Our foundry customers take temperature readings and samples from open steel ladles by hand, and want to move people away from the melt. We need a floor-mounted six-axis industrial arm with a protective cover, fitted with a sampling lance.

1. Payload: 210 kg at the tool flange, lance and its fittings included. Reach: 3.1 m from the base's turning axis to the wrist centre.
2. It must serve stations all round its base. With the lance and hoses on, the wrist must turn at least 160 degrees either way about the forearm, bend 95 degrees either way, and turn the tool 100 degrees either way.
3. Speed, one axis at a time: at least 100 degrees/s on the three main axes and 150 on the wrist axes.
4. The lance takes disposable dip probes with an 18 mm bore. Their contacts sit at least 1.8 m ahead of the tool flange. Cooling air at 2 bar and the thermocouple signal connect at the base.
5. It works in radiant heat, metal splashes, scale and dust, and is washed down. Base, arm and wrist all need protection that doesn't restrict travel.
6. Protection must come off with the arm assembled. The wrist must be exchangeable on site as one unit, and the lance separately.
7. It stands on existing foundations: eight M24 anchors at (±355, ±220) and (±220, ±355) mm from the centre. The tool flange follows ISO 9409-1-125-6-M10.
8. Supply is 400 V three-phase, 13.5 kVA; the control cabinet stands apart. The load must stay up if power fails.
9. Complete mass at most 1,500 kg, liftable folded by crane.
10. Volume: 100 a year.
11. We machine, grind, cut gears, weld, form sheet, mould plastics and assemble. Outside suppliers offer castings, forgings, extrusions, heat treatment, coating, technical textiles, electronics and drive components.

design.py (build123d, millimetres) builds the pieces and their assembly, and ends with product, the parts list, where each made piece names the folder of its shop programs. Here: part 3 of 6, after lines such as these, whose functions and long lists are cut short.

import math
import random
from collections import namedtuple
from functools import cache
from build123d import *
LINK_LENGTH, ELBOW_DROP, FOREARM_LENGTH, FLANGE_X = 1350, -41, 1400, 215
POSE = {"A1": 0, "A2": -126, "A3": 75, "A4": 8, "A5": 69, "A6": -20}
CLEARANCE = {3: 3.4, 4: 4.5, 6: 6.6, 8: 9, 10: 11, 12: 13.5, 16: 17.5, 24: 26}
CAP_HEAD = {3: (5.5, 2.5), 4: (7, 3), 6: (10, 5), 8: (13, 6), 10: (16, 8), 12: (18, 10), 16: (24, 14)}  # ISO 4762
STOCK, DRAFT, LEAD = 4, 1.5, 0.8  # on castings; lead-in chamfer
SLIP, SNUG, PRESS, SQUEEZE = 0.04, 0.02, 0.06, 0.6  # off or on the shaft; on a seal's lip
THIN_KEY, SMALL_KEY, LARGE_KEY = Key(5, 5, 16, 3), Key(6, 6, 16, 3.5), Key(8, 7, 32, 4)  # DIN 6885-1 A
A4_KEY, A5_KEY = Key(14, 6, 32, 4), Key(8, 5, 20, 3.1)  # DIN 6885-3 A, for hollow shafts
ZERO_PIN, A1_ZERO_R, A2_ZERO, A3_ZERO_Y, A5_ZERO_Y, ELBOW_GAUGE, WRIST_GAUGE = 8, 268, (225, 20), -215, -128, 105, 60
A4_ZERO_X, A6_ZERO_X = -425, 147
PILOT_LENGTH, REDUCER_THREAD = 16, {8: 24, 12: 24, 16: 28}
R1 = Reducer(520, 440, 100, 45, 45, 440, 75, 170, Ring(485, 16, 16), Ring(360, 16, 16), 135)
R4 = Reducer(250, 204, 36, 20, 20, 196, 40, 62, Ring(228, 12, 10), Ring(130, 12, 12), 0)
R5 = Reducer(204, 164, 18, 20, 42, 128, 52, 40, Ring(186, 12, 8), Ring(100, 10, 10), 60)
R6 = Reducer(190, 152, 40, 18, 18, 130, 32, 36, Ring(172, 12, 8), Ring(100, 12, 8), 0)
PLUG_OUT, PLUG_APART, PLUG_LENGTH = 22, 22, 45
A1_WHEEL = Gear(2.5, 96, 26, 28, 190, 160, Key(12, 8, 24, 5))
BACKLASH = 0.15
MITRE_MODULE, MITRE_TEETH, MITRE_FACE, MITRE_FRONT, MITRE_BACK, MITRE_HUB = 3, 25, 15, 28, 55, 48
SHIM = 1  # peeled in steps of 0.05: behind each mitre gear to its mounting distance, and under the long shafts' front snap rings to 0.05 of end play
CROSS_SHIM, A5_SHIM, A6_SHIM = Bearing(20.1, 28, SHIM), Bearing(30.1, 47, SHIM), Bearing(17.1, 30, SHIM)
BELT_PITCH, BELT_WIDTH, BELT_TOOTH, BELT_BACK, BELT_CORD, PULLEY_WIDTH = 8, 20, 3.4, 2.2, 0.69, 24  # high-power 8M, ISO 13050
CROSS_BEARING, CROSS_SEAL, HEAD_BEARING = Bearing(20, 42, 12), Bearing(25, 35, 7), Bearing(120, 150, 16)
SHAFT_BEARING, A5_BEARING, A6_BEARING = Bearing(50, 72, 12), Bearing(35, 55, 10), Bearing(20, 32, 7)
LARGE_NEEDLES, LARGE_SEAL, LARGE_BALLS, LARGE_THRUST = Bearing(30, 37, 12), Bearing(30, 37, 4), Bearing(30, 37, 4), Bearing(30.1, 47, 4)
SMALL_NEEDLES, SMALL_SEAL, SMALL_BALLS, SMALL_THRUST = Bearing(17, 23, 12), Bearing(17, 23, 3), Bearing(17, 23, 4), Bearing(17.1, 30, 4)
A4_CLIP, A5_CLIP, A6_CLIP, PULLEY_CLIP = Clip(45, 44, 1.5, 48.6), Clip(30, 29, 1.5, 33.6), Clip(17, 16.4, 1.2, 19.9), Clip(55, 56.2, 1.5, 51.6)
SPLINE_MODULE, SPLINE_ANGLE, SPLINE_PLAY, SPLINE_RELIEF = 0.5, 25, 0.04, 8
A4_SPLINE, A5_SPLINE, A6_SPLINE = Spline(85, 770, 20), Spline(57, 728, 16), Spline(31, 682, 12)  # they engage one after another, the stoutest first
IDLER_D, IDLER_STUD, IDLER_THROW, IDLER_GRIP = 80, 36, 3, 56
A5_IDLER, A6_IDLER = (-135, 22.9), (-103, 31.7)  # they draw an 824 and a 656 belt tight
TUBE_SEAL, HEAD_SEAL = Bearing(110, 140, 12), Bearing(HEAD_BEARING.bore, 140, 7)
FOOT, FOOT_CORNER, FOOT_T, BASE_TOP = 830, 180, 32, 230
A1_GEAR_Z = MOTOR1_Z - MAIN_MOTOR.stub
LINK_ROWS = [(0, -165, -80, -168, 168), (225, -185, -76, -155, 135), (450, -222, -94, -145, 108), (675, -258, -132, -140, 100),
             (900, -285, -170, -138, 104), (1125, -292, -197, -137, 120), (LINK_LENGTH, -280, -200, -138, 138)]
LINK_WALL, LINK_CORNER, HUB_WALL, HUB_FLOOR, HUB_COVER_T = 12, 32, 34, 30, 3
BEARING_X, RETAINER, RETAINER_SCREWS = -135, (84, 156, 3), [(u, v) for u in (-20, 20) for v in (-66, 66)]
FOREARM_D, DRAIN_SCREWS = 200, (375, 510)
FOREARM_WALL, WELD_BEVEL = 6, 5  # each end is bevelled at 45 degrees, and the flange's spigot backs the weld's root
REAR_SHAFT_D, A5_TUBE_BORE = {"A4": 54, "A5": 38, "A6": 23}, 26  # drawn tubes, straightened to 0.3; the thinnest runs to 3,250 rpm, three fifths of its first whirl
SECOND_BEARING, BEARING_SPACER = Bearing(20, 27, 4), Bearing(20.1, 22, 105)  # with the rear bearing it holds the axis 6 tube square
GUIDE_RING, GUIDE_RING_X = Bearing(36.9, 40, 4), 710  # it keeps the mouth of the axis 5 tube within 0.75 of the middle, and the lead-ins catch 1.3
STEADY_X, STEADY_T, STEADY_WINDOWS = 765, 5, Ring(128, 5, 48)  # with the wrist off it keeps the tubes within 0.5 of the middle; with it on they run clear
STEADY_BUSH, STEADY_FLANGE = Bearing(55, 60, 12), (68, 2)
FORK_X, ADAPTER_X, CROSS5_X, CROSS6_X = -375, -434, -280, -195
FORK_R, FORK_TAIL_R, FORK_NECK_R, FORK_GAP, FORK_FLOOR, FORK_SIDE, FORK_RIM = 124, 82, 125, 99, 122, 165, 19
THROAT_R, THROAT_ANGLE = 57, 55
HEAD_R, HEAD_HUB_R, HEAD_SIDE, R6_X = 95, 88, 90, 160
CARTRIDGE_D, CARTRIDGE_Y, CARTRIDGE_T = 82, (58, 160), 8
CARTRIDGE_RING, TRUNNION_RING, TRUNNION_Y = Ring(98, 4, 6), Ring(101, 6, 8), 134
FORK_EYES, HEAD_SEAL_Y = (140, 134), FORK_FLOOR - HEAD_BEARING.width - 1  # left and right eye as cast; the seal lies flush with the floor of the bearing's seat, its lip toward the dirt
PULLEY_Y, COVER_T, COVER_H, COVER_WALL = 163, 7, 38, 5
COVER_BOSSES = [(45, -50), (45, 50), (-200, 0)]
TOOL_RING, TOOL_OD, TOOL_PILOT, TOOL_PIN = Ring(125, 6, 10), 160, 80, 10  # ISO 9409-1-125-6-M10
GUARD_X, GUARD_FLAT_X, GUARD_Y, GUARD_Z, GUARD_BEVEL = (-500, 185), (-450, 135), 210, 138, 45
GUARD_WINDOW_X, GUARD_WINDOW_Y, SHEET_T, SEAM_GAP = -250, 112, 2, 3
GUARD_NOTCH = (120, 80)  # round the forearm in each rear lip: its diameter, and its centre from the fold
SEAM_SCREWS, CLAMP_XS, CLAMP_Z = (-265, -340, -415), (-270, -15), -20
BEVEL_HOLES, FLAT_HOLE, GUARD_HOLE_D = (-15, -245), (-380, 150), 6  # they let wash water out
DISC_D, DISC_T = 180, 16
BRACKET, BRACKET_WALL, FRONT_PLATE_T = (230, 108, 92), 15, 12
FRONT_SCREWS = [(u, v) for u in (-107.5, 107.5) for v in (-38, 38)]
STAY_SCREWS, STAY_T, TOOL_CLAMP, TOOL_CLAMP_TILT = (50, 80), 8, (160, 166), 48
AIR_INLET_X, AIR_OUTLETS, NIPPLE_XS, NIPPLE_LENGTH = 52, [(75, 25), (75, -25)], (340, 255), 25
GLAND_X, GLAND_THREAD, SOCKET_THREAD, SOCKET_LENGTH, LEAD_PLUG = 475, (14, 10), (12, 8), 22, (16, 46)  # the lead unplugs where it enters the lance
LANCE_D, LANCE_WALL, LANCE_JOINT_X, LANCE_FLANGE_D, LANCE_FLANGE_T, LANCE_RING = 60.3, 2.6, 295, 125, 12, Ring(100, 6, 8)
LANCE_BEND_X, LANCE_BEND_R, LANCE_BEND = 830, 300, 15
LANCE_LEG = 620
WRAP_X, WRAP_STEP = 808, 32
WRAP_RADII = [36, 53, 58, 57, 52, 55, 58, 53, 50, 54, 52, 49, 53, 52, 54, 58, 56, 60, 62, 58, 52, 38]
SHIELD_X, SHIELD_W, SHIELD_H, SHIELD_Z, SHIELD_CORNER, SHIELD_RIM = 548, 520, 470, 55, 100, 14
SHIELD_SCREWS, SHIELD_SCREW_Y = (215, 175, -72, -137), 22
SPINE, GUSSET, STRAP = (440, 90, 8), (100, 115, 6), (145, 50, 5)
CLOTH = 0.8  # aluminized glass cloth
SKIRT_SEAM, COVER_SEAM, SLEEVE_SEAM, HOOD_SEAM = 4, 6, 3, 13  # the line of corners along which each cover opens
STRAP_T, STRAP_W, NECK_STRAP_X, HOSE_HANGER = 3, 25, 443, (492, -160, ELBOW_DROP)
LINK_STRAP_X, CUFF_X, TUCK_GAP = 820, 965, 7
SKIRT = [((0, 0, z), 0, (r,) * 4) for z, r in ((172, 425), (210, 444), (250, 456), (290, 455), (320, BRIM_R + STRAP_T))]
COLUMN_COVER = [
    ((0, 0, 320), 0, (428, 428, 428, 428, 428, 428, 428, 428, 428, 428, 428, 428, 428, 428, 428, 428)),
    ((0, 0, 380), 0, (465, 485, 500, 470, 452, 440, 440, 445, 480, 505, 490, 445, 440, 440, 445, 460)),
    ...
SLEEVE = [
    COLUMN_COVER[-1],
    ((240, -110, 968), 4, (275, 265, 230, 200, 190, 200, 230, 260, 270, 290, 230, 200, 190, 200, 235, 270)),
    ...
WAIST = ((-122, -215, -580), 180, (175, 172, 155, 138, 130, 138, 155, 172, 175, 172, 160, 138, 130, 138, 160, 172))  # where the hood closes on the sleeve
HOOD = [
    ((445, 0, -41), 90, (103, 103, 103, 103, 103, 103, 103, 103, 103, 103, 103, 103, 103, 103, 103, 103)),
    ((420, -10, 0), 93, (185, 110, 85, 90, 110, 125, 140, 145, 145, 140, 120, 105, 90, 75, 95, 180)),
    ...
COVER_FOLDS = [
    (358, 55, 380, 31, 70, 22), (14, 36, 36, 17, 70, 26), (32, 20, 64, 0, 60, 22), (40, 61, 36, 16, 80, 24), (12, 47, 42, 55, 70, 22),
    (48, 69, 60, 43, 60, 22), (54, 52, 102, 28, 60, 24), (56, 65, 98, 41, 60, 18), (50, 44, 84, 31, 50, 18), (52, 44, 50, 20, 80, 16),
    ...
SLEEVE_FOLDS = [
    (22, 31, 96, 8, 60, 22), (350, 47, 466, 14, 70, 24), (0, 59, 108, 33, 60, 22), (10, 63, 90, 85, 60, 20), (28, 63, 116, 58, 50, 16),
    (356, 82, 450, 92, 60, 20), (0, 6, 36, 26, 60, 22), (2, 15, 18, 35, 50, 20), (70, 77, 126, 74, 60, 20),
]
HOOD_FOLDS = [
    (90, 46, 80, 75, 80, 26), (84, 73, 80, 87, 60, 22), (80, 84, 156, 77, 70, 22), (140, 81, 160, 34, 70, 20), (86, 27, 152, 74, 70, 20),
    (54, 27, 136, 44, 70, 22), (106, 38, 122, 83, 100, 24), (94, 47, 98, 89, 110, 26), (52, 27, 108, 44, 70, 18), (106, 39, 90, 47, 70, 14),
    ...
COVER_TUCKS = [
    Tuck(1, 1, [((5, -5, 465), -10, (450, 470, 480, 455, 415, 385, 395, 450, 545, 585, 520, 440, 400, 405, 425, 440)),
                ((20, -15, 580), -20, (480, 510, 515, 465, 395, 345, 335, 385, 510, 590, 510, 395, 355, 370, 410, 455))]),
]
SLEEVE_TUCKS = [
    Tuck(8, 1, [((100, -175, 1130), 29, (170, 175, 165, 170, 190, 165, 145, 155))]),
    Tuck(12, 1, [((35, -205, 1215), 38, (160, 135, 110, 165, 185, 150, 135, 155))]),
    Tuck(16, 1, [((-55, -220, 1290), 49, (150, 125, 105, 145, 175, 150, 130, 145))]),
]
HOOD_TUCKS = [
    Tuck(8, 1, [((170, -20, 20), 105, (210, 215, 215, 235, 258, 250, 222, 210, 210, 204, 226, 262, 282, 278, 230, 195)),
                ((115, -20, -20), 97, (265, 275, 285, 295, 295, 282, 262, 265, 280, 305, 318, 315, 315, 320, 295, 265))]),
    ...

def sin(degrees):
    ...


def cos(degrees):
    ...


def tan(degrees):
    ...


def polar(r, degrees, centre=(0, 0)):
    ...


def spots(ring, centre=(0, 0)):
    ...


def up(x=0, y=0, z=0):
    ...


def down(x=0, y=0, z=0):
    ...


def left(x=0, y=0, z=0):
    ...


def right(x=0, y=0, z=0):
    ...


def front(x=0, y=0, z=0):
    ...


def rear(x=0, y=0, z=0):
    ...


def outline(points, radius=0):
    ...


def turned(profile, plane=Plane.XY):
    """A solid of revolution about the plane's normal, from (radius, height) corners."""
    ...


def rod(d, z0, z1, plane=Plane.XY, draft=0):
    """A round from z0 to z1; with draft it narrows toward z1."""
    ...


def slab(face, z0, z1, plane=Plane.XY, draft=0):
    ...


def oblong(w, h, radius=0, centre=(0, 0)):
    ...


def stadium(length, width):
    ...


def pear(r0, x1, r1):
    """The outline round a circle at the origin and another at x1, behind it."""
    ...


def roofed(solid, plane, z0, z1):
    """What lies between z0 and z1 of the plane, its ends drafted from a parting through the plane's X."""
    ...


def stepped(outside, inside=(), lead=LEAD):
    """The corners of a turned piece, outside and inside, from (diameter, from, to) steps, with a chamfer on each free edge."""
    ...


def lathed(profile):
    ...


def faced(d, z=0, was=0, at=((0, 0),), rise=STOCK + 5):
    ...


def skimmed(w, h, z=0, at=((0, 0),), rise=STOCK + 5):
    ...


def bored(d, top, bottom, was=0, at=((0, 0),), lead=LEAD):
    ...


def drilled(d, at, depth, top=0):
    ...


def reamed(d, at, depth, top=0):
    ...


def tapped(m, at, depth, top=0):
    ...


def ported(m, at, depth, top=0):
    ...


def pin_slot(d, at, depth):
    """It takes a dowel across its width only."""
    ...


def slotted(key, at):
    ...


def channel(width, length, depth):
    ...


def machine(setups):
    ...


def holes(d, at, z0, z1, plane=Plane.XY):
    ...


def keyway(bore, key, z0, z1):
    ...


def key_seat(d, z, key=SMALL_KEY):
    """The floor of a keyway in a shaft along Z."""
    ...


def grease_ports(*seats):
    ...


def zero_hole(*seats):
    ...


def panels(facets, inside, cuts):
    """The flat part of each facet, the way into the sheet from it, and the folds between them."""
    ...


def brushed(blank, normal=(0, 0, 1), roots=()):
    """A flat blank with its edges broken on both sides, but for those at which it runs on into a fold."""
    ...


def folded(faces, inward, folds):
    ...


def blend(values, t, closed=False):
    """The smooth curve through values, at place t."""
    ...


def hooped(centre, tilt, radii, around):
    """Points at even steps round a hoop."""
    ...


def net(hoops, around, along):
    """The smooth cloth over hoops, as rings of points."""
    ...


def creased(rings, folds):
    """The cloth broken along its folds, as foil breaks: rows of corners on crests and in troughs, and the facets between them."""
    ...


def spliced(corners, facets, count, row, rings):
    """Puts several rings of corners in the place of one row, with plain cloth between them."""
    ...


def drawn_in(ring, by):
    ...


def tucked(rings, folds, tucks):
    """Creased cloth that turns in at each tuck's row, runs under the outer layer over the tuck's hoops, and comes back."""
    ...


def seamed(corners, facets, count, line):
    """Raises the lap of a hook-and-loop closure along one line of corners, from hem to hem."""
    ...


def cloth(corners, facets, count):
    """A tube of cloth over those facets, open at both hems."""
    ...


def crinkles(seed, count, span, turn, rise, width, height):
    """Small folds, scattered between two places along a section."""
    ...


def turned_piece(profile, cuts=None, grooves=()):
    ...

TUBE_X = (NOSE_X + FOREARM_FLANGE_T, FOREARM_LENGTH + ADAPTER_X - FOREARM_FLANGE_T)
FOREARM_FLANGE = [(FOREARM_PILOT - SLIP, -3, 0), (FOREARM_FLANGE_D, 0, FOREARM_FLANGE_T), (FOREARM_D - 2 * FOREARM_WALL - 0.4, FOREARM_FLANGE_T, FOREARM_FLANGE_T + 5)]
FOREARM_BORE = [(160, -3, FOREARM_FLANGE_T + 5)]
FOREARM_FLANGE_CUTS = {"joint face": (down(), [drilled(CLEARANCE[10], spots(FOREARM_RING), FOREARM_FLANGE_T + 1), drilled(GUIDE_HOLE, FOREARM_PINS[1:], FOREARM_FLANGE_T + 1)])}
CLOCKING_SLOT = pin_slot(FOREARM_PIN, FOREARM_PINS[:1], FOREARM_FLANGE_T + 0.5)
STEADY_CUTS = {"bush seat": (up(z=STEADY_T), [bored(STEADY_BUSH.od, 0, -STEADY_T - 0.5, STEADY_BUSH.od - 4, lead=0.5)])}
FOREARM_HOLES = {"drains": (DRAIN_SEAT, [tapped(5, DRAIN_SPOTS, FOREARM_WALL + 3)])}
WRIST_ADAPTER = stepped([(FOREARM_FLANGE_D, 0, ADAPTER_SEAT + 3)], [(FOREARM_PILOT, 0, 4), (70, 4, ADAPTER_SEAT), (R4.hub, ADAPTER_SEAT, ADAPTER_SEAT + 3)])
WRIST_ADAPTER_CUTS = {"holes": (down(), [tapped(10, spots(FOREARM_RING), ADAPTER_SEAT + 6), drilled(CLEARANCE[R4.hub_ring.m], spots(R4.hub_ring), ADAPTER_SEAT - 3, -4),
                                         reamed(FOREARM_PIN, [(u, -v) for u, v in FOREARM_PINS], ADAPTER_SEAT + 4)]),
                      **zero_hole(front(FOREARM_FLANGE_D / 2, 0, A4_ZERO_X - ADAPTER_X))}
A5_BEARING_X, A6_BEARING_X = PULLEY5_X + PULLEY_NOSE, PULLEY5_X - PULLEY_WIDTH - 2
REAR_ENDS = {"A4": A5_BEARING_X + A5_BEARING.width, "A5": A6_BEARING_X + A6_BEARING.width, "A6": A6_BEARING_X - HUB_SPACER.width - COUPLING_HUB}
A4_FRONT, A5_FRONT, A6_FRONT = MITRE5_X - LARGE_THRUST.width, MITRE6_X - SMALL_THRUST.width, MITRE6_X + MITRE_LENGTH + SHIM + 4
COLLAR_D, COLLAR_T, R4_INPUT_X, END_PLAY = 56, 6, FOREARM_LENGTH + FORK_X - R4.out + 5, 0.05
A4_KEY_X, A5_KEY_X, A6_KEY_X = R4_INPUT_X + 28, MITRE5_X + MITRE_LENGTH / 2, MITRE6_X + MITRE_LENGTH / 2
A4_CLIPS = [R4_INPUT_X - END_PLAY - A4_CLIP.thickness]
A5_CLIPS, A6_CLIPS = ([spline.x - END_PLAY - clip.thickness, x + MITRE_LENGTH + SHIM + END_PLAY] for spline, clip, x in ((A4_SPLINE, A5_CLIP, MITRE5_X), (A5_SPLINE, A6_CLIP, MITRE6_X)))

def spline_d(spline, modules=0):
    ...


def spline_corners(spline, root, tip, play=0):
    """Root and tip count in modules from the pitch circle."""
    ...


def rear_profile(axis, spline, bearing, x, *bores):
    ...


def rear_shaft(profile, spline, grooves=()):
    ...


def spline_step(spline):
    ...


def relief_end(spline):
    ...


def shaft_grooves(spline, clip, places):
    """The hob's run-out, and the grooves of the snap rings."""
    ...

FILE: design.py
def shaft_bores(spline, end, bore, balls, needles, seal):
    """A sealed ball bearing sits in the rear mouth, and a needle bearing with a lip seal behind it in the front one."""
    near, far = spline.x + balls.width, end - needles.width - seal.width - 0.5
    return [(balls.od - 0.01, spline.x, near), (bore, near, far), (needles.od, far, end)]


def keyway_cuts(d, z, key):
    return {"keyway": (front(d / 2, 0, z), [slotted(key, [(0, 0)])])}


def splined_shaft(outside, inside, spline, cuts, grooves):
    with BuildPart() as part:
        add(turned_piece(stepped(outside, inside, 0.5), cuts, grooves))
        with BuildSketch(up(z=spline.x)):
            Circle(spline_d(spline, 3) / 2)
            add(outline(spline_corners(spline, -1.25, 1.1, SPLINE_PLAY)), mode=Mode.SUBTRACT)
        extrude(amount=spline.length, mode=Mode.SUBTRACT)
    return part.part


SECOND_BEARING_X = REAR_ENDS["A5"] + BEARING_SPACER.width
SECOND_SEAT = (SECOND_BEARING.od + 0.01, REAR_ENDS["A5"], SECOND_BEARING_X + SECOND_BEARING.width + 1)  # the bearing floats
A5_TUBE_BORES = [SECOND_SEAT, (A5_TUBE_BORE, SECOND_SEAT[2] + 0.6, A5_SPLINE.x - SPLINE_RELIEF)]
GUIDE_GROOVES = [(GUIDE_RING.bore, GUIDE_RING_X - 0.1, GUIDE_RING_X + GUIDE_RING.width + 0.1)]  # ISO 10766
A4_REAR, A5_REAR, A6_REAR = (rear_profile(*row) for row in (("A4", A4_SPLINE, SHAFT_BEARING, BEARING_X), ("A5", A5_SPLINE, A5_BEARING, A5_BEARING_X, *A5_TUBE_BORES),
                                                             ("A6", A6_SPLINE, SECOND_BEARING, SECOND_BEARING_X)))
A4_SHAFT = [spline_step(A4_SPLINE), (A4_CLIP.seat - SNUG, relief_end(A4_SPLINE), A4_FRONT - COLLAR_T), (COLLAR_D, A4_FRONT - COLLAR_T, A4_FRONT)]
A5_SHAFT = [spline_step(A5_SPLINE), (A5_CLIP.seat, relief_end(A5_SPLINE), A5_FRONT)]
A6_SHAFT = [spline_step(A6_SPLINE), (A6_CLIP.seat, relief_end(A6_SPLINE), A6_FRONT)]
A4_BORES, A5_BORES = shaft_bores(A4_SPLINE, A4_FRONT, 33, LARGE_BALLS, LARGE_NEEDLES, LARGE_SEAL), shaft_bores(A5_SPLINE, A5_FRONT, 20, SMALL_BALLS, SMALL_NEEDLES, SMALL_SEAL)
A4_GROOVES, A5_GROOVES, A6_GROOVES = shaft_grooves(A4_SPLINE, A4_CLIP, A4_CLIPS), shaft_grooves(A5_SPLINE, A5_CLIP, A5_CLIPS), shaft_grooves(A6_SPLINE, A6_CLIP, A6_CLIPS)
A4_SHAFT_CUTS, A5_SHAFT_CUTS, A6_SHAFT_CUTS = keyway_cuts(A4_CLIP.seat, A4_KEY_X, A4_KEY), keyway_cuts(A5_CLIP.seat, A5_KEY_X, A5_KEY), keyway_cuts(A6_CLIP.seat, A6_KEY_X, THIN_KEY)


def make_forearm_tube():
    with BuildPart() as part:
        with BuildSketch():
            Circle(FOREARM_D / 2)
            Circle(FOREARM_D / 2 - FOREARM_WALL, mode=Mode.SUBTRACT)
        extrude(amount=TUBE_X[1] - TUBE_X[0])
        chamfer(part.edges().filter_by(GeomType.CIRCLE).group_by(SortBy.RADIUS)[-1], WELD_BEVEL)
        machine(FOREARM_HOLES)
    return part.part


@cache
def make_forearm_flange():
    return turned_piece(stepped(FOREARM_FLANGE, FOREARM_BORE), FOREARM_FLANGE_CUTS | {"slot": (down(), [CLOCKING_SLOT])})


def steady_blank():
    with BuildPart() as part:
        add(rod(FOREARM_FLANGE[2][0], 0, STEADY_T))
        holes(STEADY_BUSH.od - 4, [(0, 0)], 0, STEADY_T)
        holes(STEADY_WINDOWS.m, spots(STEADY_WINDOWS), 0, STEADY_T)
    return part.part


def make_forearm_steady():
    with BuildPart() as part:
        add(steady_blank())
        machine(STEADY_CUTS)
    return part.part


def make_wrist_adapter():
    return turned_piece(WRIST_ADAPTER, WRIST_ADAPTER_CUTS)


def make_a4_rear_shaft():
    return rear_shaft(A4_REAR, A4_SPLINE)


def make_a4_shaft():
    return splined_shaft(A4_SHAFT, A4_BORES, A4_SPLINE, A4_SHAFT_CUTS, A4_GROOVES)


def make_a5_rear_shaft():
    return rear_shaft(A5_REAR, A5_SPLINE, GUIDE_GROOVES)


def make_a5_shaft():
    return splined_shaft(A5_SHAFT, A5_BORES, A5_SPLINE, A5_SHAFT_CUTS, A5_GROOVES)


def make_a6_rear_shaft():
    return rear_shaft(A6_REAR, A6_SPLINE)


def make_a6_shaft():
    return splined_shaft(A6_SHAFT, (), A6_SPLINE, A6_SHAFT_CUTS, A6_GROOVES)


# Wrist

def fork_side(inset):
    return pear(FORK_R - inset, CROSS5_X, FORK_TAIL_R - inset)


def throat(inset):
    """The wedge between the fork's arms, seen from the side: the head's nose swings up to it."""
    tip = CROSS6_X + (THROAT_R - inset) / sin(THROAT_ANGLE)
    with BuildSketch() as sketch:
        Polygon((tip, 0), polar(500, 180 - THROAT_ANGLE, (tip, 0)), polar(500, THROAT_ANGLE - 180, (tip, 0)), align=None)
        fillet(sketch.vertices().sort_by(Axis.X)[-1], THROAT_R - inset)
    return sketch.face()


COVER_SCREWS = [*(polar(FORK_R - 12, a) for a in (-98, -35, 35, 98)), *(polar(FORK_TAIL_R - 12, a, (CROSS5_X, 0)) for a in (98, 180, -98)),
                *(polar((FORK_R + FORK_TAIL_R) / 2 - 12, a, (CROSS5_X / 2, 0)) for a in (98, -98))]
SIDE_FACE = skimmed(FORK_R + FORK_TAIL_R - CROSS5_X + 6, 2 * FORK_R + 6, at=[((FORK_R - FORK_TAIL_R + CROSS5_X) / 2, 0)], rise=STOCK)
R4_SEAT, FORK_PORTS, POCKET = rear(FORK_X), [up(-245, 30, 86), down(-245, 30, -86)], FORK_FLOOR - FORK_SIDE  # to fill and to drain
FORK_HOLES = grease_ports(*FORK_PORTS) | zero_hole(up(A4_ZERO_X + WRIST_GAUGE, 0, FORK_NECK_R), up(0, A5_ZERO_Y, FORK_R - 3))


def fork_side_cuts(cross_x, idler):
    at, stud = [(cross_x, 0)], [(idler[0] + IDLER_THROW, idler[1])]
    return [SIDE_FACE, tapped(6, COVER_SCREWS, 16), faced(116, POCKET, 70, at, STOCK), faced(R5.od + 2, POCKET, 130, rise=STOCK),
            bored(CARTRIDGE_D, POCKET, POCKET - 19, 72, at), tapped(6, spots(CARTRIDGE_RING, at[0]), 13.5, POCKET),
            faced(IDLER_STUD + 10, POCKET, at=stud, rise=STOCK), tapped(8, stud, 16, POCKET)]


FORK_CUTS = {
    "left side": (left(y=FORK_SIDE), [*fork_side_cuts(CROSS5_X, A5_IDLER), bored(R5.pilot, POCKET, FORK_GAP - FORK_SIDE - 1, 136), tapped(8, spots(R5.case_ring), 17, POCKET)]),
    "right side": (right(y=-FORK_SIDE), [*fork_side_cuts(CROSS6_X, A6_IDLER), bored(HEAD_BEARING.od, POCKET, HEAD_SEAL_Y - FORK_SIDE, 130),  # the bearing floats
                                         bored(HEAD_SEAL.od, HEAD_SEAL_Y - FORK_SIDE, FORK_GAP - FORK_SIDE - 1, 130)]),
    "reducer seat": (R4_SEAT, [faced(266, was=180), bored(R4.pilot, 0, -PILOT_LENGTH - 4, 194), tapped(10, spots(R4.case_ring), 23)]),
}


@cache
def fork_blank():
    with BuildPart() as part:
        for side in (left(), right()):
            loft([side * fork_side(0), side.offset(FORK_SIDE + STOCK) * fork_side(4.5)])
        add(roofed(turned([(0, 10), (FORK_NECK_R, 10), (FORK_NECK_R, -30), (110, -46), (80, -90), (0, -90)], R4_SEAT), R4_SEAT, -200, STOCK + 2))
        for side, cross_x, eye in zip((left(), right()), (CROSS5_X, CROSS6_X), FORK_EYES):
            floor = FORK_FLOOR + 3
            loft([side.offset(floor) * fork_side(FORK_RIM + 1.5), side.offset(FORK_SIDE + STOCK) * fork_side(FORK_RIM)], mode=Mode.SUBTRACT)
            add([rod(eye, floor, FORK_GAP, side, 2), side * Pos(cross_x, 0) * rod(74, floor, FORK_FLOOR - 18, draft=2)], mode=Mode.SUBTRACT)
    return part.part


@cache
def fork_cores():
    with BuildPart() as gap:
        add(slab(oblong(520, 2 * FORK_GAP, centre=(-70, 0)), -180, 180))
        add(slab(throat(0), -FORK_GAP, FORK_GAP, right()), mode=Mode.SUBTRACT)
        add(slab(oblong(520, 2 * FORK_GAP, 70, (35, 0)), -180, 180), mode=Mode.INTERSECT)
    with BuildPart() as room:
        add(slab(fork_side(14), 18 - FORK_FLOOR, FORK_FLOOR - 18, right()))
        add(slab(throat(11), -FORK_FLOOR, FORK_FLOOR, right()), mode=Mode.INTERSECT)
        add(turned([(0, 60), (97, 60), (97, -39), (64, -88), (64, -90), (0, -90)], R4_SEAT))
    return [gap.part, room.part]


def make_wrist_fork():
    with BuildPart() as part:
        add(fork_blank())
        add(fork_cores(), mode=Mode.SUBTRACT)
        machine(FORK_CUTS | FORK_HOLES)
    return part.part


R6_SEAT, HEAD_PORTS = front(R6_X), [up(100, 0, 83), down(100, 0, -83)]
HEAD_HOLES = grease_ports(*HEAD_PORTS) | zero_hole(down(A6_ZERO_X, 0, -HEAD_R), up(0, A5_ZERO_Y + WRIST_GAUGE, HEAD_HUB_R - 1.5))
HEAD_CUTS = {
    "reducer side": (left(y=HEAD_SIDE + 4), [faced(190), bored(R5.hub, 0, -4), tapped(10, spots(R5.hub_ring), 23, -4)]),
    "trunnion side": (right(y=-HEAD_SIDE), [faced(190, was=60), bored(CARTRIDGE_D, 0, -29, 72), tapped(8, spots(TRUNNION_RING), 19)]),
    "nose": (R6_SEAT, [faced(210, was=130), bored(R6.pilot, 0, -PILOT_LENGTH - 4, 142), tapped(8, spots(R6.case_ring), 20)]),
}


@cache
def head_blank():
    a, b = -HEAD_SIDE - STOCK, HEAD_SIDE + 4 + STOCK
    with BuildPart() as part:
        add(turned([(0, a), (HEAD_HUB_R - 14, a), (HEAD_HUB_R - 2, a + 22), (HEAD_HUB_R, 0), (HEAD_HUB_R - 2, b - 22), (HEAD_HUB_R - 14, b), (0, b)], left()))
        nose = turned([(0, 10), (HEAD_R, 10), (HEAD_R, -30), (86, -50), (80, -90), (70, -130), (0, -130)], R6_SEAT)
        add(roofed(nose, R6_SEAT, -200, STOCK + 2))
    return part.part


@cache
def head_cores():
    with BuildPart() as room:
        add(turned([(0, -140), (36, -140), (36, -62), (66, -62), (76, -52), (76, 48), (66, 58), (0, 58)], left()))
        add(turned([(0, 60), (71, 60), (71, -70), (54, -130), (0, -130)], R6_SEAT))
    return [room.part]


def make_wrist_head():
    with BuildPart() as part:
        add(head_blank())
        add(head_cores(), mode=Mode.SUBTRACT)
        machine(HEAD_CUTS | HEAD_HOLES)
    return part.part


BOSS_H = GUARD_Y - SHEET_T - FORK_SIDE
COVER_CUTS = {
    "joint face": (down(), [SIDE_FACE, drilled(CLEARANCE[6], COVER_SCREWS, COVER_T + 1)]),
    "bosses": (up(z=BOSS_H), [faced(84, at=COVER_BOSSES, rise=STOCK), tapped(8, COVER_BOSSES, 13)]),
}


@cache
def cover_blank():
    with BuildPart() as part:
        loft([up(z=-STOCK / 2) * fork_side(4), up(z=COVER_T) * fork_side(4.5)])
        loft([up(z=z) * fork_side(inset) for z, inset in ((COVER_T, 19), (COVER_H - 6, 21), (COVER_H, 27))], ruled=True)
        add([Pos(u, v) * rod(28, COVER_H - 1, BOSS_H + 2, draft=10) for u, v in COVER_BOSSES])
        loft([up(z=z) * fork_side(inset + COVER_WALL) for z, inset in ((-STOCK, 19), (COVER_H - 9, 21), (COVER_H - COVER_WALL, 25))], ruled=True, mode=Mode.SUBTRACT)
    return part.part


@cache
def make_belt_cover():
    with BuildPart() as part:
        add(cover_blank())
        machine(COVER_CUTS)
    return part.part


BEARING_YS = (CARTRIDGE_Y[0], CARTRIDGE_Y[1] - CROSS_BEARING.width)
BETWEEN_BEARINGS = (BEARING_YS[0] + CROSS_BEARING.width, BEARING_YS[1])
BEARING_SEAT, BEARING_FLOAT = CROSS_BEARING.od - SNUG, 0.5  # the gear's bearing is located in 42 N7; the pulley's floats in 42 H7
SEAL_YS = (BEARING_YS[1] - BEARING_FLOAT - CROSS_SEAL.width - 1, BEARING_YS[1] - BEARING_FLOAT)

CARTRIDGE_BORES = [(BEARING_SEAT, CARTRIDGE_Y[0], BETWEEN_BEARINGS[0]), (36, BETWEEN_BEARINGS[0], SEAL_YS[0] - 4), (31, SEAL_YS[0] - 4, SEAL_YS[0]), (CROSS_SEAL.od, *SEAL_YS),
                   (CROSS_BEARING.od + 0.01, SEAL_YS[1], CARTRIDGE_Y[1])]
CARTRIDGE = stepped([(56, CARTRIDGE_Y[0], FORK_FLOOR - 18), (CARTRIDGE_D - SLIP, FORK_FLOOR - 18, FORK_FLOOR), (112, FORK_FLOOR, FORK_FLOOR + CARTRIDGE_T),
                     (56, FORK_FLOOR + CARTRIDGE_T, CARTRIDGE_Y[1])], CARTRIDGE_BORES)
CARTRIDGE_HOLES = {"flange": (up(z=FORK_FLOOR + CARTRIDGE_T), [drilled(CLEARANCE[6], spots(CARTRIDGE_RING), CARTRIDGE_T + 1)])}
TRUNNION = stepped([(CARTRIDGE_D - SLIP, CARTRIDGE_Y[0], HEAD_SIDE), (HEAD_BEARING.bore + SNUG, HEAD_SIDE, FORK_FLOOR), (128, FORK_FLOOR, TRUNNION_Y),
                    (56, TRUNNION_Y, CARTRIDGE_Y[1])], CARTRIDGE_BORES)
TRUNNION_HOLES = {"flange": (up(z=TRUNNION_Y), [drilled(CLEARANCE[8], spots(TRUNNION_RING), TRUNNION_Y - HEAD_SIDE + 1)])}
CROSS_END, CROSS_KEYS = PULLEY_Y + PULLEY_WIDTH, (MITRE_FRONT + 14, PULLEY_Y + 11)
CROSS_SHAFT = [(CROSS_BEARING.bore + 0.01, MITRE_FRONT + 0.5, BETWEEN_BEARINGS[0]), (CROSS_SEAL.bore, *BETWEEN_BEARINGS), (CROSS_BEARING.bore + 0.01, BETWEEN_BEARINGS[1], CROSS_END - 0.5)]
CROSS_SHAFT_CUTS = {"keyways": (front(CROSS_BEARING.bore / 2), [slotted(SMALL_KEY, [(z, 0) for z in CROSS_KEYS])])}
CROSS_SHAFT_HOLES = {"gear end": (down(z=MITRE_FRONT + 0.5), [tapped(6, [(0, 0)], 12)]), "pulley end": (up(z=CROSS_END - 0.5), [tapped(6, [(0, 0)], 12)])}
TOOL_FLANGE_T = FLANGE_X - R6_X - R6.out
TOOL_FLANGE = stepped([(TOOL_OD, -TOOL_FLANGE_T - 3, 0)], [(R6.hub, -TOOL_FLANGE_T - 3, -TOOL_FLANGE_T), (50, -TOOL_FLANGE_T, -8), (TOOL_PILOT, -8, 0)])
PIN_SPOT = [(TOOL_RING.pcd / 2, 0)]
TOOL_FLANGE_CUTS = {"tool face": (up(), [bored(14, 0, -9, at=spots(R6.hub_ring), lead=0), drilled(CLEARANCE[8], spots(R6.hub_ring), TOOL_FLANGE_T - 8, -9),
                                         tapped(10, spots(TOOL_RING), 17), reamed(TOOL_PIN, PIN_SPOT, 12)])}
TOOL_FLANGE_HOLES = zero_hole(rear(-TOOL_OD / 2, 0, A6_ZERO_X + WRIST_GAUGE - FLANGE_X))


@cache
def make_bearing_cartridge():
    return turned_piece(CARTRIDGE, CARTRIDGE_HOLES)


def make_trunnion():
    return turned_piece(TRUNNION, TRUNNION_HOLES)


@cache
def make_cross_shaft():
    return turned_piece(stepped(CROSS_SHAFT, lead=0.5), CROSS_SHAFT_CUTS | CROSS_SHAFT_HOLES)


def make_tool_flange():
    return turned_piece(TOOL_FLANGE, TOOL_FLANGE_CUTS | TOOL_FLANGE_HOLES)


# Wrist guard

@cache
def guard_panels():
    (x0, x1), (a, b), y, z, seam = GUARD_X, GUARD_FLAT_X, GUARD_Y, GUARD_Z, SEAM_GAP / 2
    v, w, gap = y - GUARD_BEVEL, z - GUARD_BEVEL, GUARD_WINDOW_Y
    facets = [(None, [(a, y, -w), (b, y, -w), (b, y, w), (a, y, w)])]
    for flat, end, edge in ((a, x0, 70), (b, x1, gap)):
        facets.append((0, [(flat, y, -w), (flat, y, w), (end, v, w), (end, v, -w)]))
        facets.append((len(facets) - 1, [(end, v, -w), (end, v, w), (end, edge, w - 3), (end, edge, 3 - w)]))
    for s in (-1, 1):
        bevel = len(facets)
        facets.append((0, [(a, y, s * w), (b, y, s * w), (b, v, s * z), (a, v, s * z)]))
        facets.append((bevel, [(a, v, s * z), (b, v, s * z), (b, seam, s * z), (a, seam, s * z)]))
        for flat, end, edge in ((a, x0, seam), (b, x1, gap)):
            lip = Vector(end - flat, 0, s * (w - z)) * 0.95
            facets.append((bevel + 1, [(flat, v, s * z), (flat, edge, s * z), lip + (flat, edge, s * z), lip + (flat, v, s * z)]))
            middle = Vector(flat, (y + v) / 2, s * (w + z) / 2)
            facets.append((bevel, [middle + (Vector(p) - middle) * 0.92 for p in ((flat, y, s * w), (flat, v, s * z), (end, v, s * w))]))
    cuts = [slab(oblong(800, 2 * gap, 15, (GUARD_WINDOW_X + 400, 0)), -z - 1, z + 1), rod(FOREARM_D + 14, -1, 1, front(x0))]
    cuts += [rod(GUARD_NOTCH[0], -1, 1, Plane(Vector(a, 0, s * z) + Vector(x0 - a, 0, s * (w - z)).normalized() * GUARD_NOTCH[1], z_dir=(w - z, 0, s * (a - x0)))) for s in (-1, 1)]
    cuts += [rod(CLEARANCE[8], -5, 5, left(x, y, h)) for x, h in (*COVER_BOSSES, *((x, CLAMP_Z) for x in CLAMP_XS))]
    cuts += [rod(CLEARANCE[6], -z - 1, z + 1, up(x)) for x in SEAM_SCREWS]
    cuts += [rod(GUARD_HOLE_D, -z - 1, z + 1, up(*FLAT_HOLE)), *(rod(GUARD_HOLE_D, -5, 5, Plane((x, (y + v) / 2, -(w + z) / 2), z_dir=(0, 1, -1))) for x in BEVEL_HOLES)]
    return panels(facets, (0, 0, 0), cuts)


@cache
def make_guard_half():
    return folded(*guard_panels())


STRIP_T = 6
STRIP_HOLES = {"face": (up(z=STRIP_T), [tapped(6, [(x, 0) for x in SEAM_SCREWS], STRIP_T + 2)])}


def seam_strip_blank():
    return slab(oblong(SEAM_SCREWS[0] - SEAM_SCREWS[-1] + 24, 30, 3, (SEAM_SCREWS[1], 0)), 0, STRIP_T)


@cache
def make_seam_strip():
    with BuildPart() as part:
        add(seam_strip_blank())
        machine(STRIP_HOLES)
    return part.part


# Tool

TOOL_DISC = stepped([(TOOL_PILOT - SLIP, -6, 0), (DISC_D, 0, DISC_T)], [(40, -6, DISC_T)])
TOOL_DISC_CUTS = {"holes": (up(z=DISC_T), [drilled(CLEARANCE[10], spots(TOOL_RING), DISC_T + 1), pin_slot(TOOL_PIN, PIN_SPOT, DISC_T + 1)])}
BRACKET_SCREWS = [p for p in spots(TOOL_RING) if abs(p[1]) < BRACKET[1] / 2]
DISC_SCREWS = [p for p in spots(TOOL_RING) if p not in BRACKET_SCREWS]
CHANNEL_DEPTH, LEG = BRACKET[2] - BRACKET_WALL, (BRACKET[0] - BRACKET_WALL) / 2
BRACKET_CUTS = {"channel": (up(z=BRACKET[2]), [channel(BRACKET[0] - 2 * BRACKET_WALL, BRACKET[1], CHANNEL_DEPTH), tapped(8, FRONT_SCREWS, 16),
                                               drilled(CLEARANCE[10], BRACKET_SCREWS, BRACKET_WALL + 0.5, -CHANNEL_DEPTH),
                                               drilled(CLEARANCE[10], PIN_SPOT, BRACKET_WALL + 0.5, -CHANNEL_DEPTH)])}
BRACKET_HOLES = {"top": (front(BRACKET[0] / 2), [drilled(12.5, [(AIR_INLET_X - DISC_T, 0)], BRACKET_WALL + 1)]),
                 "bottom": (rear(-BRACKET[0] / 2), [ported(12, [(x - DISC_T, y) for x, y in AIR_OUTLETS], BRACKET_WALL + 4)]),
                 "side": (left(LEG, BRACKET[1] / 2), [tapped(6, [(0, DISC_T - x) for x in STAY_SCREWS], 18)])}
FRONT_PLATE_X = DISC_T + BRACKET[2]
NECK_X = (FRONT_PLATE_X + FRONT_PLATE_T, LANCE_JOINT_X - LANCE_FLANGE_T + 4)
LANCE_FLANGE = stepped([(LANCE_FLANGE_D, 0, LANCE_FLANGE_T)], [(LANCE_D - 2 * LANCE_WALL, 0, LANCE_FLANGE_T - 4), (LANCE_D + 0.3, LANCE_FLANGE_T - 4, LANCE_FLANGE_T)])
LANCE_FLANGE_HOLES = {"face": (down(), [drilled(CLEARANCE[8], spots(LANCE_RING), LANCE_FLANGE_T + 1)])}
LANCE_X = LANCE_JOINT_X + LANCE_FLANGE_T - 4
LANCE_TIP = Pos(LANCE_BEND_X, 0, -LANCE_BEND_R) * Rot(0, LANCE_BEND, 0) * front(LANCE_LEG, 0, LANCE_BEND_R).location
# The dip probe's 18 bore tube slides over the stem and jams on the holder's seat. The air leaves behind its mouth, so none stands under it
HOLDER_LENGTH, HOLDER_NECK, HOLDER_BORE, PROBE_SEAT, VENT_D, VENT_Z = 34, 30, 14, (18.6, 10), 6, 22
STEM_D, STEM_WALL, STEM_Z = 17, 2.5, (64, 474)
PROBE_HOLDER = stepped([(LANCE_D - 2 * LANCE_WALL - 0.4, -8, 0), (LANCE_D, 0, 12), (HOLDER_NECK, 12, HOLDER_LENGTH), (PROBE_SEAT[0], HOLDER_LENGTH, HOLDER_LENGTH + PROBE_SEAT[1]),
                        (STEM_D, STEM_Z[0] - 4, STEM_Z[0]), (STEM_D - 2 * STEM_WALL - 0.2, STEM_Z[0], STEM_Z[0] + 8)], lead=0.3)
HOLDER_HOLES = {"bore": (down(z=-8), [drilled(HOLDER_BORE, [(0, 0)], 8 + VENT_Z + VENT_D), drilled(8, [(0, 0)], STEM_Z[0] + 17)]),
                **{f"vents {k}": (side, [drilled(VENT_D, [(0, 0)], HOLDER_NECK + 1)]) for k, side in enumerate((front(HOLDER_NECK / 2, 0, VENT_Z), left(0, HOLDER_NECK / 2, VENT_Z)), 1)}}
STEM_HOLES = {"tip": (up(z=STEM_Z[1]), [ported(14, [(0, 0)], 15)])}
NIPPLE_SEATS = [*(down(x, 0, -LANCE_D / 2) for x in NIPPLE_XS), up(GLAND_X, 0, LANCE_D / 2)]
NIPPLE_HOLE = [drilled(12.2, [(0, 0)], LANCE_WALL + 2)]
LANCE_HOLES = {"air": (NIPPLE_SEATS[0], NIPPLE_HOLE), "cable": (NIPPLE_SEATS[2], NIPPLE_HOLE)}
NECK_HOLES = {"air": (rear(-LANCE_D / 2, 0, NIPPLE_XS[1] - NECK_X[0]), NIPPLE_HOLE)}


def make_tool_disc():
    return turned_piece(TOOL_DISC, TOOL_DISC_CUTS)


def make_tool_bracket():
    with BuildPart() as part:
        extrude(oblong(*BRACKET[:2]), BRACKET[2])
        machine(BRACKET_CUTS | BRACKET_HOLES)
    return part.part


def plate(face, thickness, *rounds):
    with BuildPart() as part:
        extrude(face, thickness)
        for d, at in rounds:
            holes(d, at, 0, thickness)
    return part.part


FRONT_PLATE_HOLES = {"face": (down(), [drilled(CLEARANCE[8], FRONT_SCREWS, FRONT_PLATE_T + 1)])}


def front_plate_blank():
    return plate(oblong(BRACKET[0] + 6, BRACKET[1], 4), FRONT_PLATE_T)


def make_front_plate():
    with BuildPart() as part:
        add(front_plate_blank())
        machine(FRONT_PLATE_HOLES)
    return part.part


def make_clamp_stay():
    x, z = TOOL_CLAMP
    corners = [(STAY_SCREWS[0] - 14, LEG - 14), (STAY_SCREWS[1] + 30, LEG - 14), (x + 22, z - 8), (x + 6, z + 22), (STAY_SCREWS[1] + 10, LEG + 12), (STAY_SCREWS[0] - 14, LEG + 12)]
    return plate(outline(corners, 5), STAY_T, (CLEARANCE[6], [(x, LEG) for x in STAY_SCREWS]), (CLEARANCE[8], [TOOL_CLAMP]))


def make_lance_neck():
    with BuildPart() as part:
        with BuildSketch():
            Circle(LANCE_D / 2)
            Circle(LANCE_D / 2 - LANCE_WALL, mode=Mode.SUBTRACT)
        extrude(amount=NECK_X[1] - NECK_X[0])
        machine(NECK_HOLES)
    return part.part


@cache
def make_lance_flange():
    return turned_piece(LANCE_FLANGE, LANCE_FLANGE_HOLES)


def lance_path():
    with BuildLine(Plane.XZ) as path:
        root = Line((LANCE_X, 0), (LANCE_BEND_X, 0))
        bend = RadiusArc(root @ 1, polar(LANCE_BEND_R, 90 - LANCE_BEND, (LANCE_BEND_X, -LANCE_BEND_R)), LANCE_BEND_R)
        Line(bend @ 1, bend @ 1 + polar(LANCE_LEG, -LANCE_BEND))
    return path.wire()


def lance_bar(d):
    with BuildPart() as part:
        with BuildSketch(front(LANCE_X)):
            Circle(d / 2)
        sweep(path=lance_path())
    return part.part


def make_lance():
    with BuildPart() as part:
        add(lance_bar(LANCE_D))
        add(lance_bar(LANCE_D - 2 * LANCE_WALL), mode=Mode.SUBTRACT)
        machine(LANCE_HOLES)
    return part.part


def make_probe_holder():
    with BuildPart() as part:
        add(turned_piece(PROBE_HOLDER, HOLDER_HOLES))
        add(rod(HOLDER_BORE, VENT_Z + VENT_D, VENT_Z + VENT_D + 3, draft=118 / 2), mode=Mode.SUBTRACT)  # the twist drill's point
    return part.part


def make_probe_stem():
    with BuildPart() as part:
        with BuildSketch(up(z=STEM_Z[0])):
            Circle(STEM_D / 2)
            Circle(STEM_D / 2 - STEM_WALL, mode=Mode.SUBTRACT)
        extrude(amount=STEM_Z[1] - STEM_Z[0])
        machine(STEM_HOLES)
    return part.part


def lance_wrap():
    path = lance_path()
    with BuildPart() as part:
        for k, r in enumerate(WRAP_RADII):
            along = (WRAP_X - LANCE_X + k * WRAP_STEP) / path.length
            with BuildSketch(Plane(path @ along, (0, 1, 0), path % along)):
                with Locations(polar(4 if 0 < k < len(WRAP_RADII) - 1 else 0, 130 * k)):
                    Circle(r)
        loft()
        add(lance_bar(LANCE_D + 0.1), mode=Mode.SUBTRACT)
    return part.part


SHIELD_SPOTS = [(z, s * SHIELD_SCREW_Y) for z in SHIELD_SCREWS for s in (-1, 1)]
SPINE_HOLES = {"face": (up(z=SPINE[2]), [tapped(8, SHIELD_SPOTS, SPINE[2] + 3)])}


def spine_blank():
    return plate(oblong(*SPINE[:2], 8, (SHIELD_Z, 0)), SPINE[2], (LANCE_D + 0.4, [(0, 0)]))


def make_shield_spine():
    with BuildPart() as part:
        add(spine_blank())
        machine(SPINE_HOLES)
    return brushed(part.part)


def shield_panels(side):
    w, h, c = SHIELD_W / 2, SHIELD_H / 2, SHIELD_CORNER
    edge = [Vector(SHIELD_Z + u, side * v) for u, v in ((h, SEAM_GAP / 2), (h, w - c), (h - c, w), (c - h, w), (-h, w - c), (-h, SEAM_GAP / 2))]
    facets = [(None, edge)]
    for a, b in zip(edge, edge[1:]):
        inset, rim = (b - a).normalized() * 4, Vector(0, 0, SHIELD_RIM)
        facets.append((0, [a, b, b + rim - inset, a + rim + inset]))
    cuts = [rod(LANCE_D + 14, -1, 5), *(Pos(u, v) * rod(CLEARANCE[8], -1, 5) for u, v in SHIELD_SPOTS)]
    return panels(facets, (SHIELD_Z, side * c, SHIELD_RIM), cuts)


def make_left_shield():
    return folded(*shield_panels(-1))


def make_right_shield():
    return folded(*shield_panels(1))


def make_gusset():
    return plate(outline([(0, 0), (GUSSET[0], 0), (GUSSET[0], 6), (6, GUSSET[1]), (0, GUSSET[1])]), GUSSET[2])


def make_gusset_strap():
    return plate(oblong(*STRAP[:2], 12), STRAP[2], (7, [(-48, 14), (48, -14)]))



def link_section(x):
    """From y, to y, from z and to z of the link arm."""
    return [blend(column, x / LINK_ROWS[1][0]) for column in zip(*LINK_ROWS)][1:]


def round_the_link(x, skew, gap, count):
    """A ring of points that far off the link arm, in a plane that is skewed about Y."""
    ring = []
    for u, v in (polar(1, 360 * (k + 0.5) / count) for k in range(count)):
        *_, z0, z1 = link_section(x)
        z = (z0 + LINK_CORNER if u > 0 else z1 - LINK_CORNER) - u * (LINK_CORNER + gap)
        y0, y1, *_ = link_section(x + z * tan(skew))
        ring.append(Vector(x + z * tan(skew), (y1 - LINK_CORNER if v > 0 else y0 + LINK_CORNER) + v * (LINK_CORNER + gap), z))
    return ring


def cuffed(corners, facets, count):
    """The sleeve's top: a flat band that takes the hood's hem, and inside the hood a cuff on the link strap."""
    waist = hooped(Vector(WAIST[0]) - Vector(0, 0, CLOTH), 0, WAIST[2], count)
    rings = [(ARM, drawn_in(waist, side * TUCK_GAP)) for side in (-1, 1)]
    rings += [(LINK, round_the_link(LINK_STRAP_X + side * STRAP_W / 2, 0, STRAP_T, count)) for side in (-1, 1)]
    rings.append((LINK, round_the_link(CUFF_X, -90 - POSE["A2"], TUCK_GAP, count)))
    top = [[point(COLUMN.inverse() * frame, *p) for p in ring] for frame, ring in rings]
    return spliced(corners, facets, count, len(corners) // count - 1, [corners[-count:], *top])


def skirt_facets():
    return seamed(*creased(net(SKIRT, 176, 5), crinkles(1, 70, (9, 44), (15, 45), (-25, 25), 45, 10)), SKIRT_SEAM)


def cover_facets():
    return seamed(*tucked(net(COLUMN_COVER, 240, 6), COVER_FOLDS + crinkles(2, 150, (20, 66), (-30, 30), (-22, 22), 60, 11), COVER_TUCKS), COVER_SEAM)


def sleeve_facets():
    return seamed(*cuffed(*tucked(net(SLEEVE, 112, 9), SLEEVE_FOLDS + crinkles(14, 70, (18, 82), (40, 110), (-14, 14), 50, 12), SLEEVE_TUCKS)), SLEEVE_SEAM)


def hood_facets():
    return seamed(*tucked(net([*HOOD, WAIST], 168, 6), HOOD_FOLDS + crinkles(4, 130, (17, 80), (-60, 60), (-13, 13), 55, 8), HOOD_TUCKS), HOOD_SEAM)


def make_base_skirt():
    return cloth(*skirt_facets())


def make_column_cover():
    return cloth(*cover_facets())


def make_arm_sleeve():
    return cloth(*sleeve_facets())


def make_elbow_hood():
    return cloth(*hood_facets())


# Bought units

def ring(bore, od, z0, z1):
    return turned([(bore / 2, z0), (od / 2, z0), (od / 2, z1), (bore / 2, z1)])


def hexagon(flats):
    return outline([polar(flats / 2 / cos(30), 60 * k) for k in range(6)])


def joined(plus, minus=()):
    with BuildPart() as part:
        add(plus)
        if minus:
            add(minus, mode=Mode.SUBTRACT)
    return part.part


@cache
def parallel_key(key):
    return joined(slab(stadium(key.length, key.width), 0, key.height))


def carrier_end(r):
    """A seal plate closes the case's back, unless screws go in there."""
    return -r.back if r.grip else 5 - r.back


def oil_plugs(r):
    """Fill and drain plug lie in the flange's rim, or in its back where the rim is sunk in the fork."""
    if r is R5:
        return [down(y=side * r.case_ring.pcd / 2) for side in (-1, 1)]
    return [left(0, r.od / 2, r.flange / 2), right(0, -r.od / 2, r.flange / 2)]


def reducer_case(r):
    core = r.pilot - 36 + 0.1
    outside = [(r.pilot - 20, -r.back, -PILOT_LENGTH), (r.pilot - SLIP, -PILOT_LENGTH, 0), (r.od, 0, r.flange), (r.pilot - SLIP, r.flange, r.nose)]
    inside = [(r.bore + 1, -r.back, carrier_end(r) - 1), (core, max(carrier_end(r) - 1, -r.back), 2), (core - 8, 2, r.flange - 2), (core, r.flange - 2, r.nose)]
    with BuildPart() as part:
        add(lathed(stepped(*([s for s in steps if s[2] > s[1]] for steps in (outside, inside)))))
        holes(CLEARANCE[r.case_ring.m], spots(r.case_ring), 0, r.flange)
        add([recess for seat in oil_plugs(r) for recess in (rod(12, -1.5, 1, seat), slab(hexagon(5), -6, 0, seat))], mode=Mode.SUBTRACT)
    return part.part


def reducer_output(r):
    core, bore, m = r.pilot - 36, r.bore + 0.1, r.hub_ring.m
    with BuildPart() as part:
        add(lathed(stepped([(core, carrier_end(r), 1.95), (core - 8, 1.95, r.flange - 1.95), (core, r.flange - 1.95, r.nose + 1), (r.hub - SLIP, r.nose + 1, r.out)],
                           [(bore, carrier_end(r), 1.95), (bore + 8, 1.95, 10.05), (bore, 10.05, r.out)])))
        if r.grip:
            holes(CLEARANCE[m], spots(r.hub_ring), -r.back, r.out)
            holes(CAP_HEAD[m][0] + 1.5, spots(r.hub_ring), -r.back, r.out - r.grip)
        else:
            holes(m, spots(r.hub_ring), r.out - REDUCER_THREAD[m], r.out)
    return part.part


def reducer_input(r, plus=(), socket=None):
    """The eccentric shaft; socket: its keyed bore (diameter, key, from, to)."""
    with BuildPart() as part:
        add([rod(r.bore, -r.back, r.out - 5), rod(r.bore + 8, 2, 10), *plus])
        if socket:
            holes(socket[0], [(0, 0)], *socket[2:])
            if socket[1]:
                keyway(*socket)
    return part.part


def a4_reducer_input():
    return joined(reducer_input(R4, socket=(A4_CLIP.seat, A4_KEY, -R4.back, R4.out)), rod(COLLAR_D + 0.2, -R4.back, COLLAR_T - R4.back))


def a1_reducer_input():
    z, top = A1_GEAR_Z - BASE_TOP, A1_GEAR_Z - BASE_TOP + A1_WHEEL.length
    key = key_seat(A1_WHEEL.bore, (z + top) / 2, A1_WHEEL.key) * parallel_key(A1_WHEEL.key)
    return reducer_input(R1, [rod(R1.bore, 0, z), rod(A1_WHEEL.bore + PRESS, z, top), key], (TUBE_SEAL.od, None, -R1.back, top))


def stub_input(r, shoulder, end, key_z):
    plus = [rod(25, shoulder, 0), rod(CROSS_BEARING.bore, end, shoulder), key_seat(CROSS_BEARING.bore, key_z) * parallel_key(SMALL_KEY)]
    return reducer_input(r, plus, (6, None, end, end + 12))


def motor_block(motor, z0, z1, relief):
    a, b = motor.side / 2, 0.42 * motor.side
    with BuildPart() as part:
        add(slab(outline([(a, b), (b, a), (-b, a), (-a, b), (-a, -b), (-b, -a), (b, -a), (a, -b)]), z0, z1))
        holes(0.3 * motor.side, spots(motor.ring._replace(pcd=motor.ring.pcd + 20)), relief, z1)
        holes(motor.shaft + 3.1, [(0, 0)], z0, z1)
    return part.part


@cache
def motor_stator(motor):
    with BuildPart() as part:
        add([motor_block(motor, 0, motor.stator, motor.flange), lathed(stepped([(motor.pilot - SLIP, -4, 1)], [(motor.shaft + 3.1, -4, 1)]))])
        holes(CLEARANCE[motor.ring.m], spots(motor.ring), 0, motor.flange)
        holes(motor.core + 1.6, [(0, 0)], 29.9, motor.stator - 14.9)
    return part.part


def plug_mouth(motor, side):
    return down(motor.side / 2 + PLUG_OUT, side * PLUG_APART, (motor.stator + motor.brake) / 2 - PLUG_LENGTH).location


@cache
def motor_brake(motor):
    """The brake's housing carries the keyed power and resolver plugs."""
    plug = joined([turned([(0, 0), (9, 0), (12, -6), (12, -14), (14, -14), (14, -28), (12, -28), (12, -PLUG_LENGTH), (0, -PLUG_LENGTH)]),
                   slab(oblong(26, 26, 3), -PLUG_OUT, 13, front(z=-PLUG_LENGTH))])
    return joined([motor_block(motor, motor.stator, motor.brake, motor.stator), *(plug_mouth(motor, side) * plug for side in (-1, 1))])


@cache
def motor_resolver(motor):
    r = 0.3 * motor.side
    return joined(turned([(0, motor.brake), (r + 8, motor.brake), (r + 8, motor.brake + 5), (r, motor.brake + 5), (r - 2, motor.length - 8), (r - 10, motor.length), (0, motor.length)]),
                  rod(motor.shaft + 4, motor.brake, motor.length - 6))


@cache
def motor_rotor(motor):
    return joined([lathed(stepped([(motor.shaft, -motor.stub, 0), (motor.shaft + 3, 0, 30), (motor.core, 30, motor.stator - 15), (motor.shaft + 3, motor.stator - 15, motor.length - 10)])),
                   key_seat(motor.shaft, -motor.stub / 2 - 3, motor.key) * parallel_key(motor.key)])


@cache
def mitre_gear(bore, key=SMALL_KEY):
    """Its apex is the origin."""
    cone, m = MITRE_MODULE * MITRE_TEETH / 2 / sin(45), MITRE_MODULE
    involute = lambda r: math.sqrt(max(r / cone / cos(20), 1) ** 2 - 1) - math.acos(min(cone * cos(20) / r, 1))
    half = lambda h: (cone + h) * ((math.pi * m / 4 - BACKLASH) / cone + involute(cone) - involute(cone + h))
    flank = [(h * m, half(h * m)) for h in (-1.5, -0.5, 0.25, 1)]
    heel = [Vector((cone + h) * sin(45), s * w, (cone - h) * sin(45)) for s in (1, -1) for h, w in flank[::s]]
    tooth = Solid.make_loft([Wire.make_polygon([p * f for p in heel]) for f in (1, 1 - MITRE_FACE / cone)], True)
    slope, back = (cone - 1.25 * m) / (cone + 1.25 * m), MITRE_BACK - SHIM
    boss = CARTRIDGE_Y[0] - SHIM if bore == CROSS_BEARING.bore else back
    with BuildPart() as part:
        add([turned([(0, MITRE_FRONT), (MITRE_FRONT * slope, MITRE_FRONT), (39 * slope, 39), (39 * slope, 44), (MITRE_HUB / 2, 44), (MITRE_HUB / 2, back), (0, back)]),
             rod(26, 40, boss), *(Rot(0, 0, 360 * k / MITRE_TEETH) * tooth for k in range(MITRE_TEETH))])
        holes(bore, [(0, 0)], 0, boss)
        keyway(bore, key, 0, boss)
    return part.part


def cross_shim():
    with BuildPart() as part:
        add(bush(CROSS_SHIM))
        keyway(CROSS_BEARING.bore, SMALL_KEY, 0, SHIM)
    return part.part


def tip_radius(wheel):
    return wheel.teeth * BELT_PITCH / math.tau - BELT_CORD


def pulley_blank(wheel):
    """The smaller ones have flanges."""
    r, step = tip_radius(wheel), 360 / wheel.teeth
    rim = 2 * (r + (3.5 if wheel.teeth < 40 else -BELT_TOOTH - 0.5))
    teeth = [polar(r - depth, step * (k + f)) for k in range(wheel.teeth) for f, depth in ((0, 0), (0.3, 0), (0.42, BELT_TOOTH), (0.88, BELT_TOOTH))]
    return [slab(outline(teeth), 1, PULLEY_WIDTH - 1), rod(rim, 0, 1), rod(rim, PULLEY_WIDTH - 1, PULLEY_WIDTH), rod(wheel.hub, -wheel.boss, 0)]
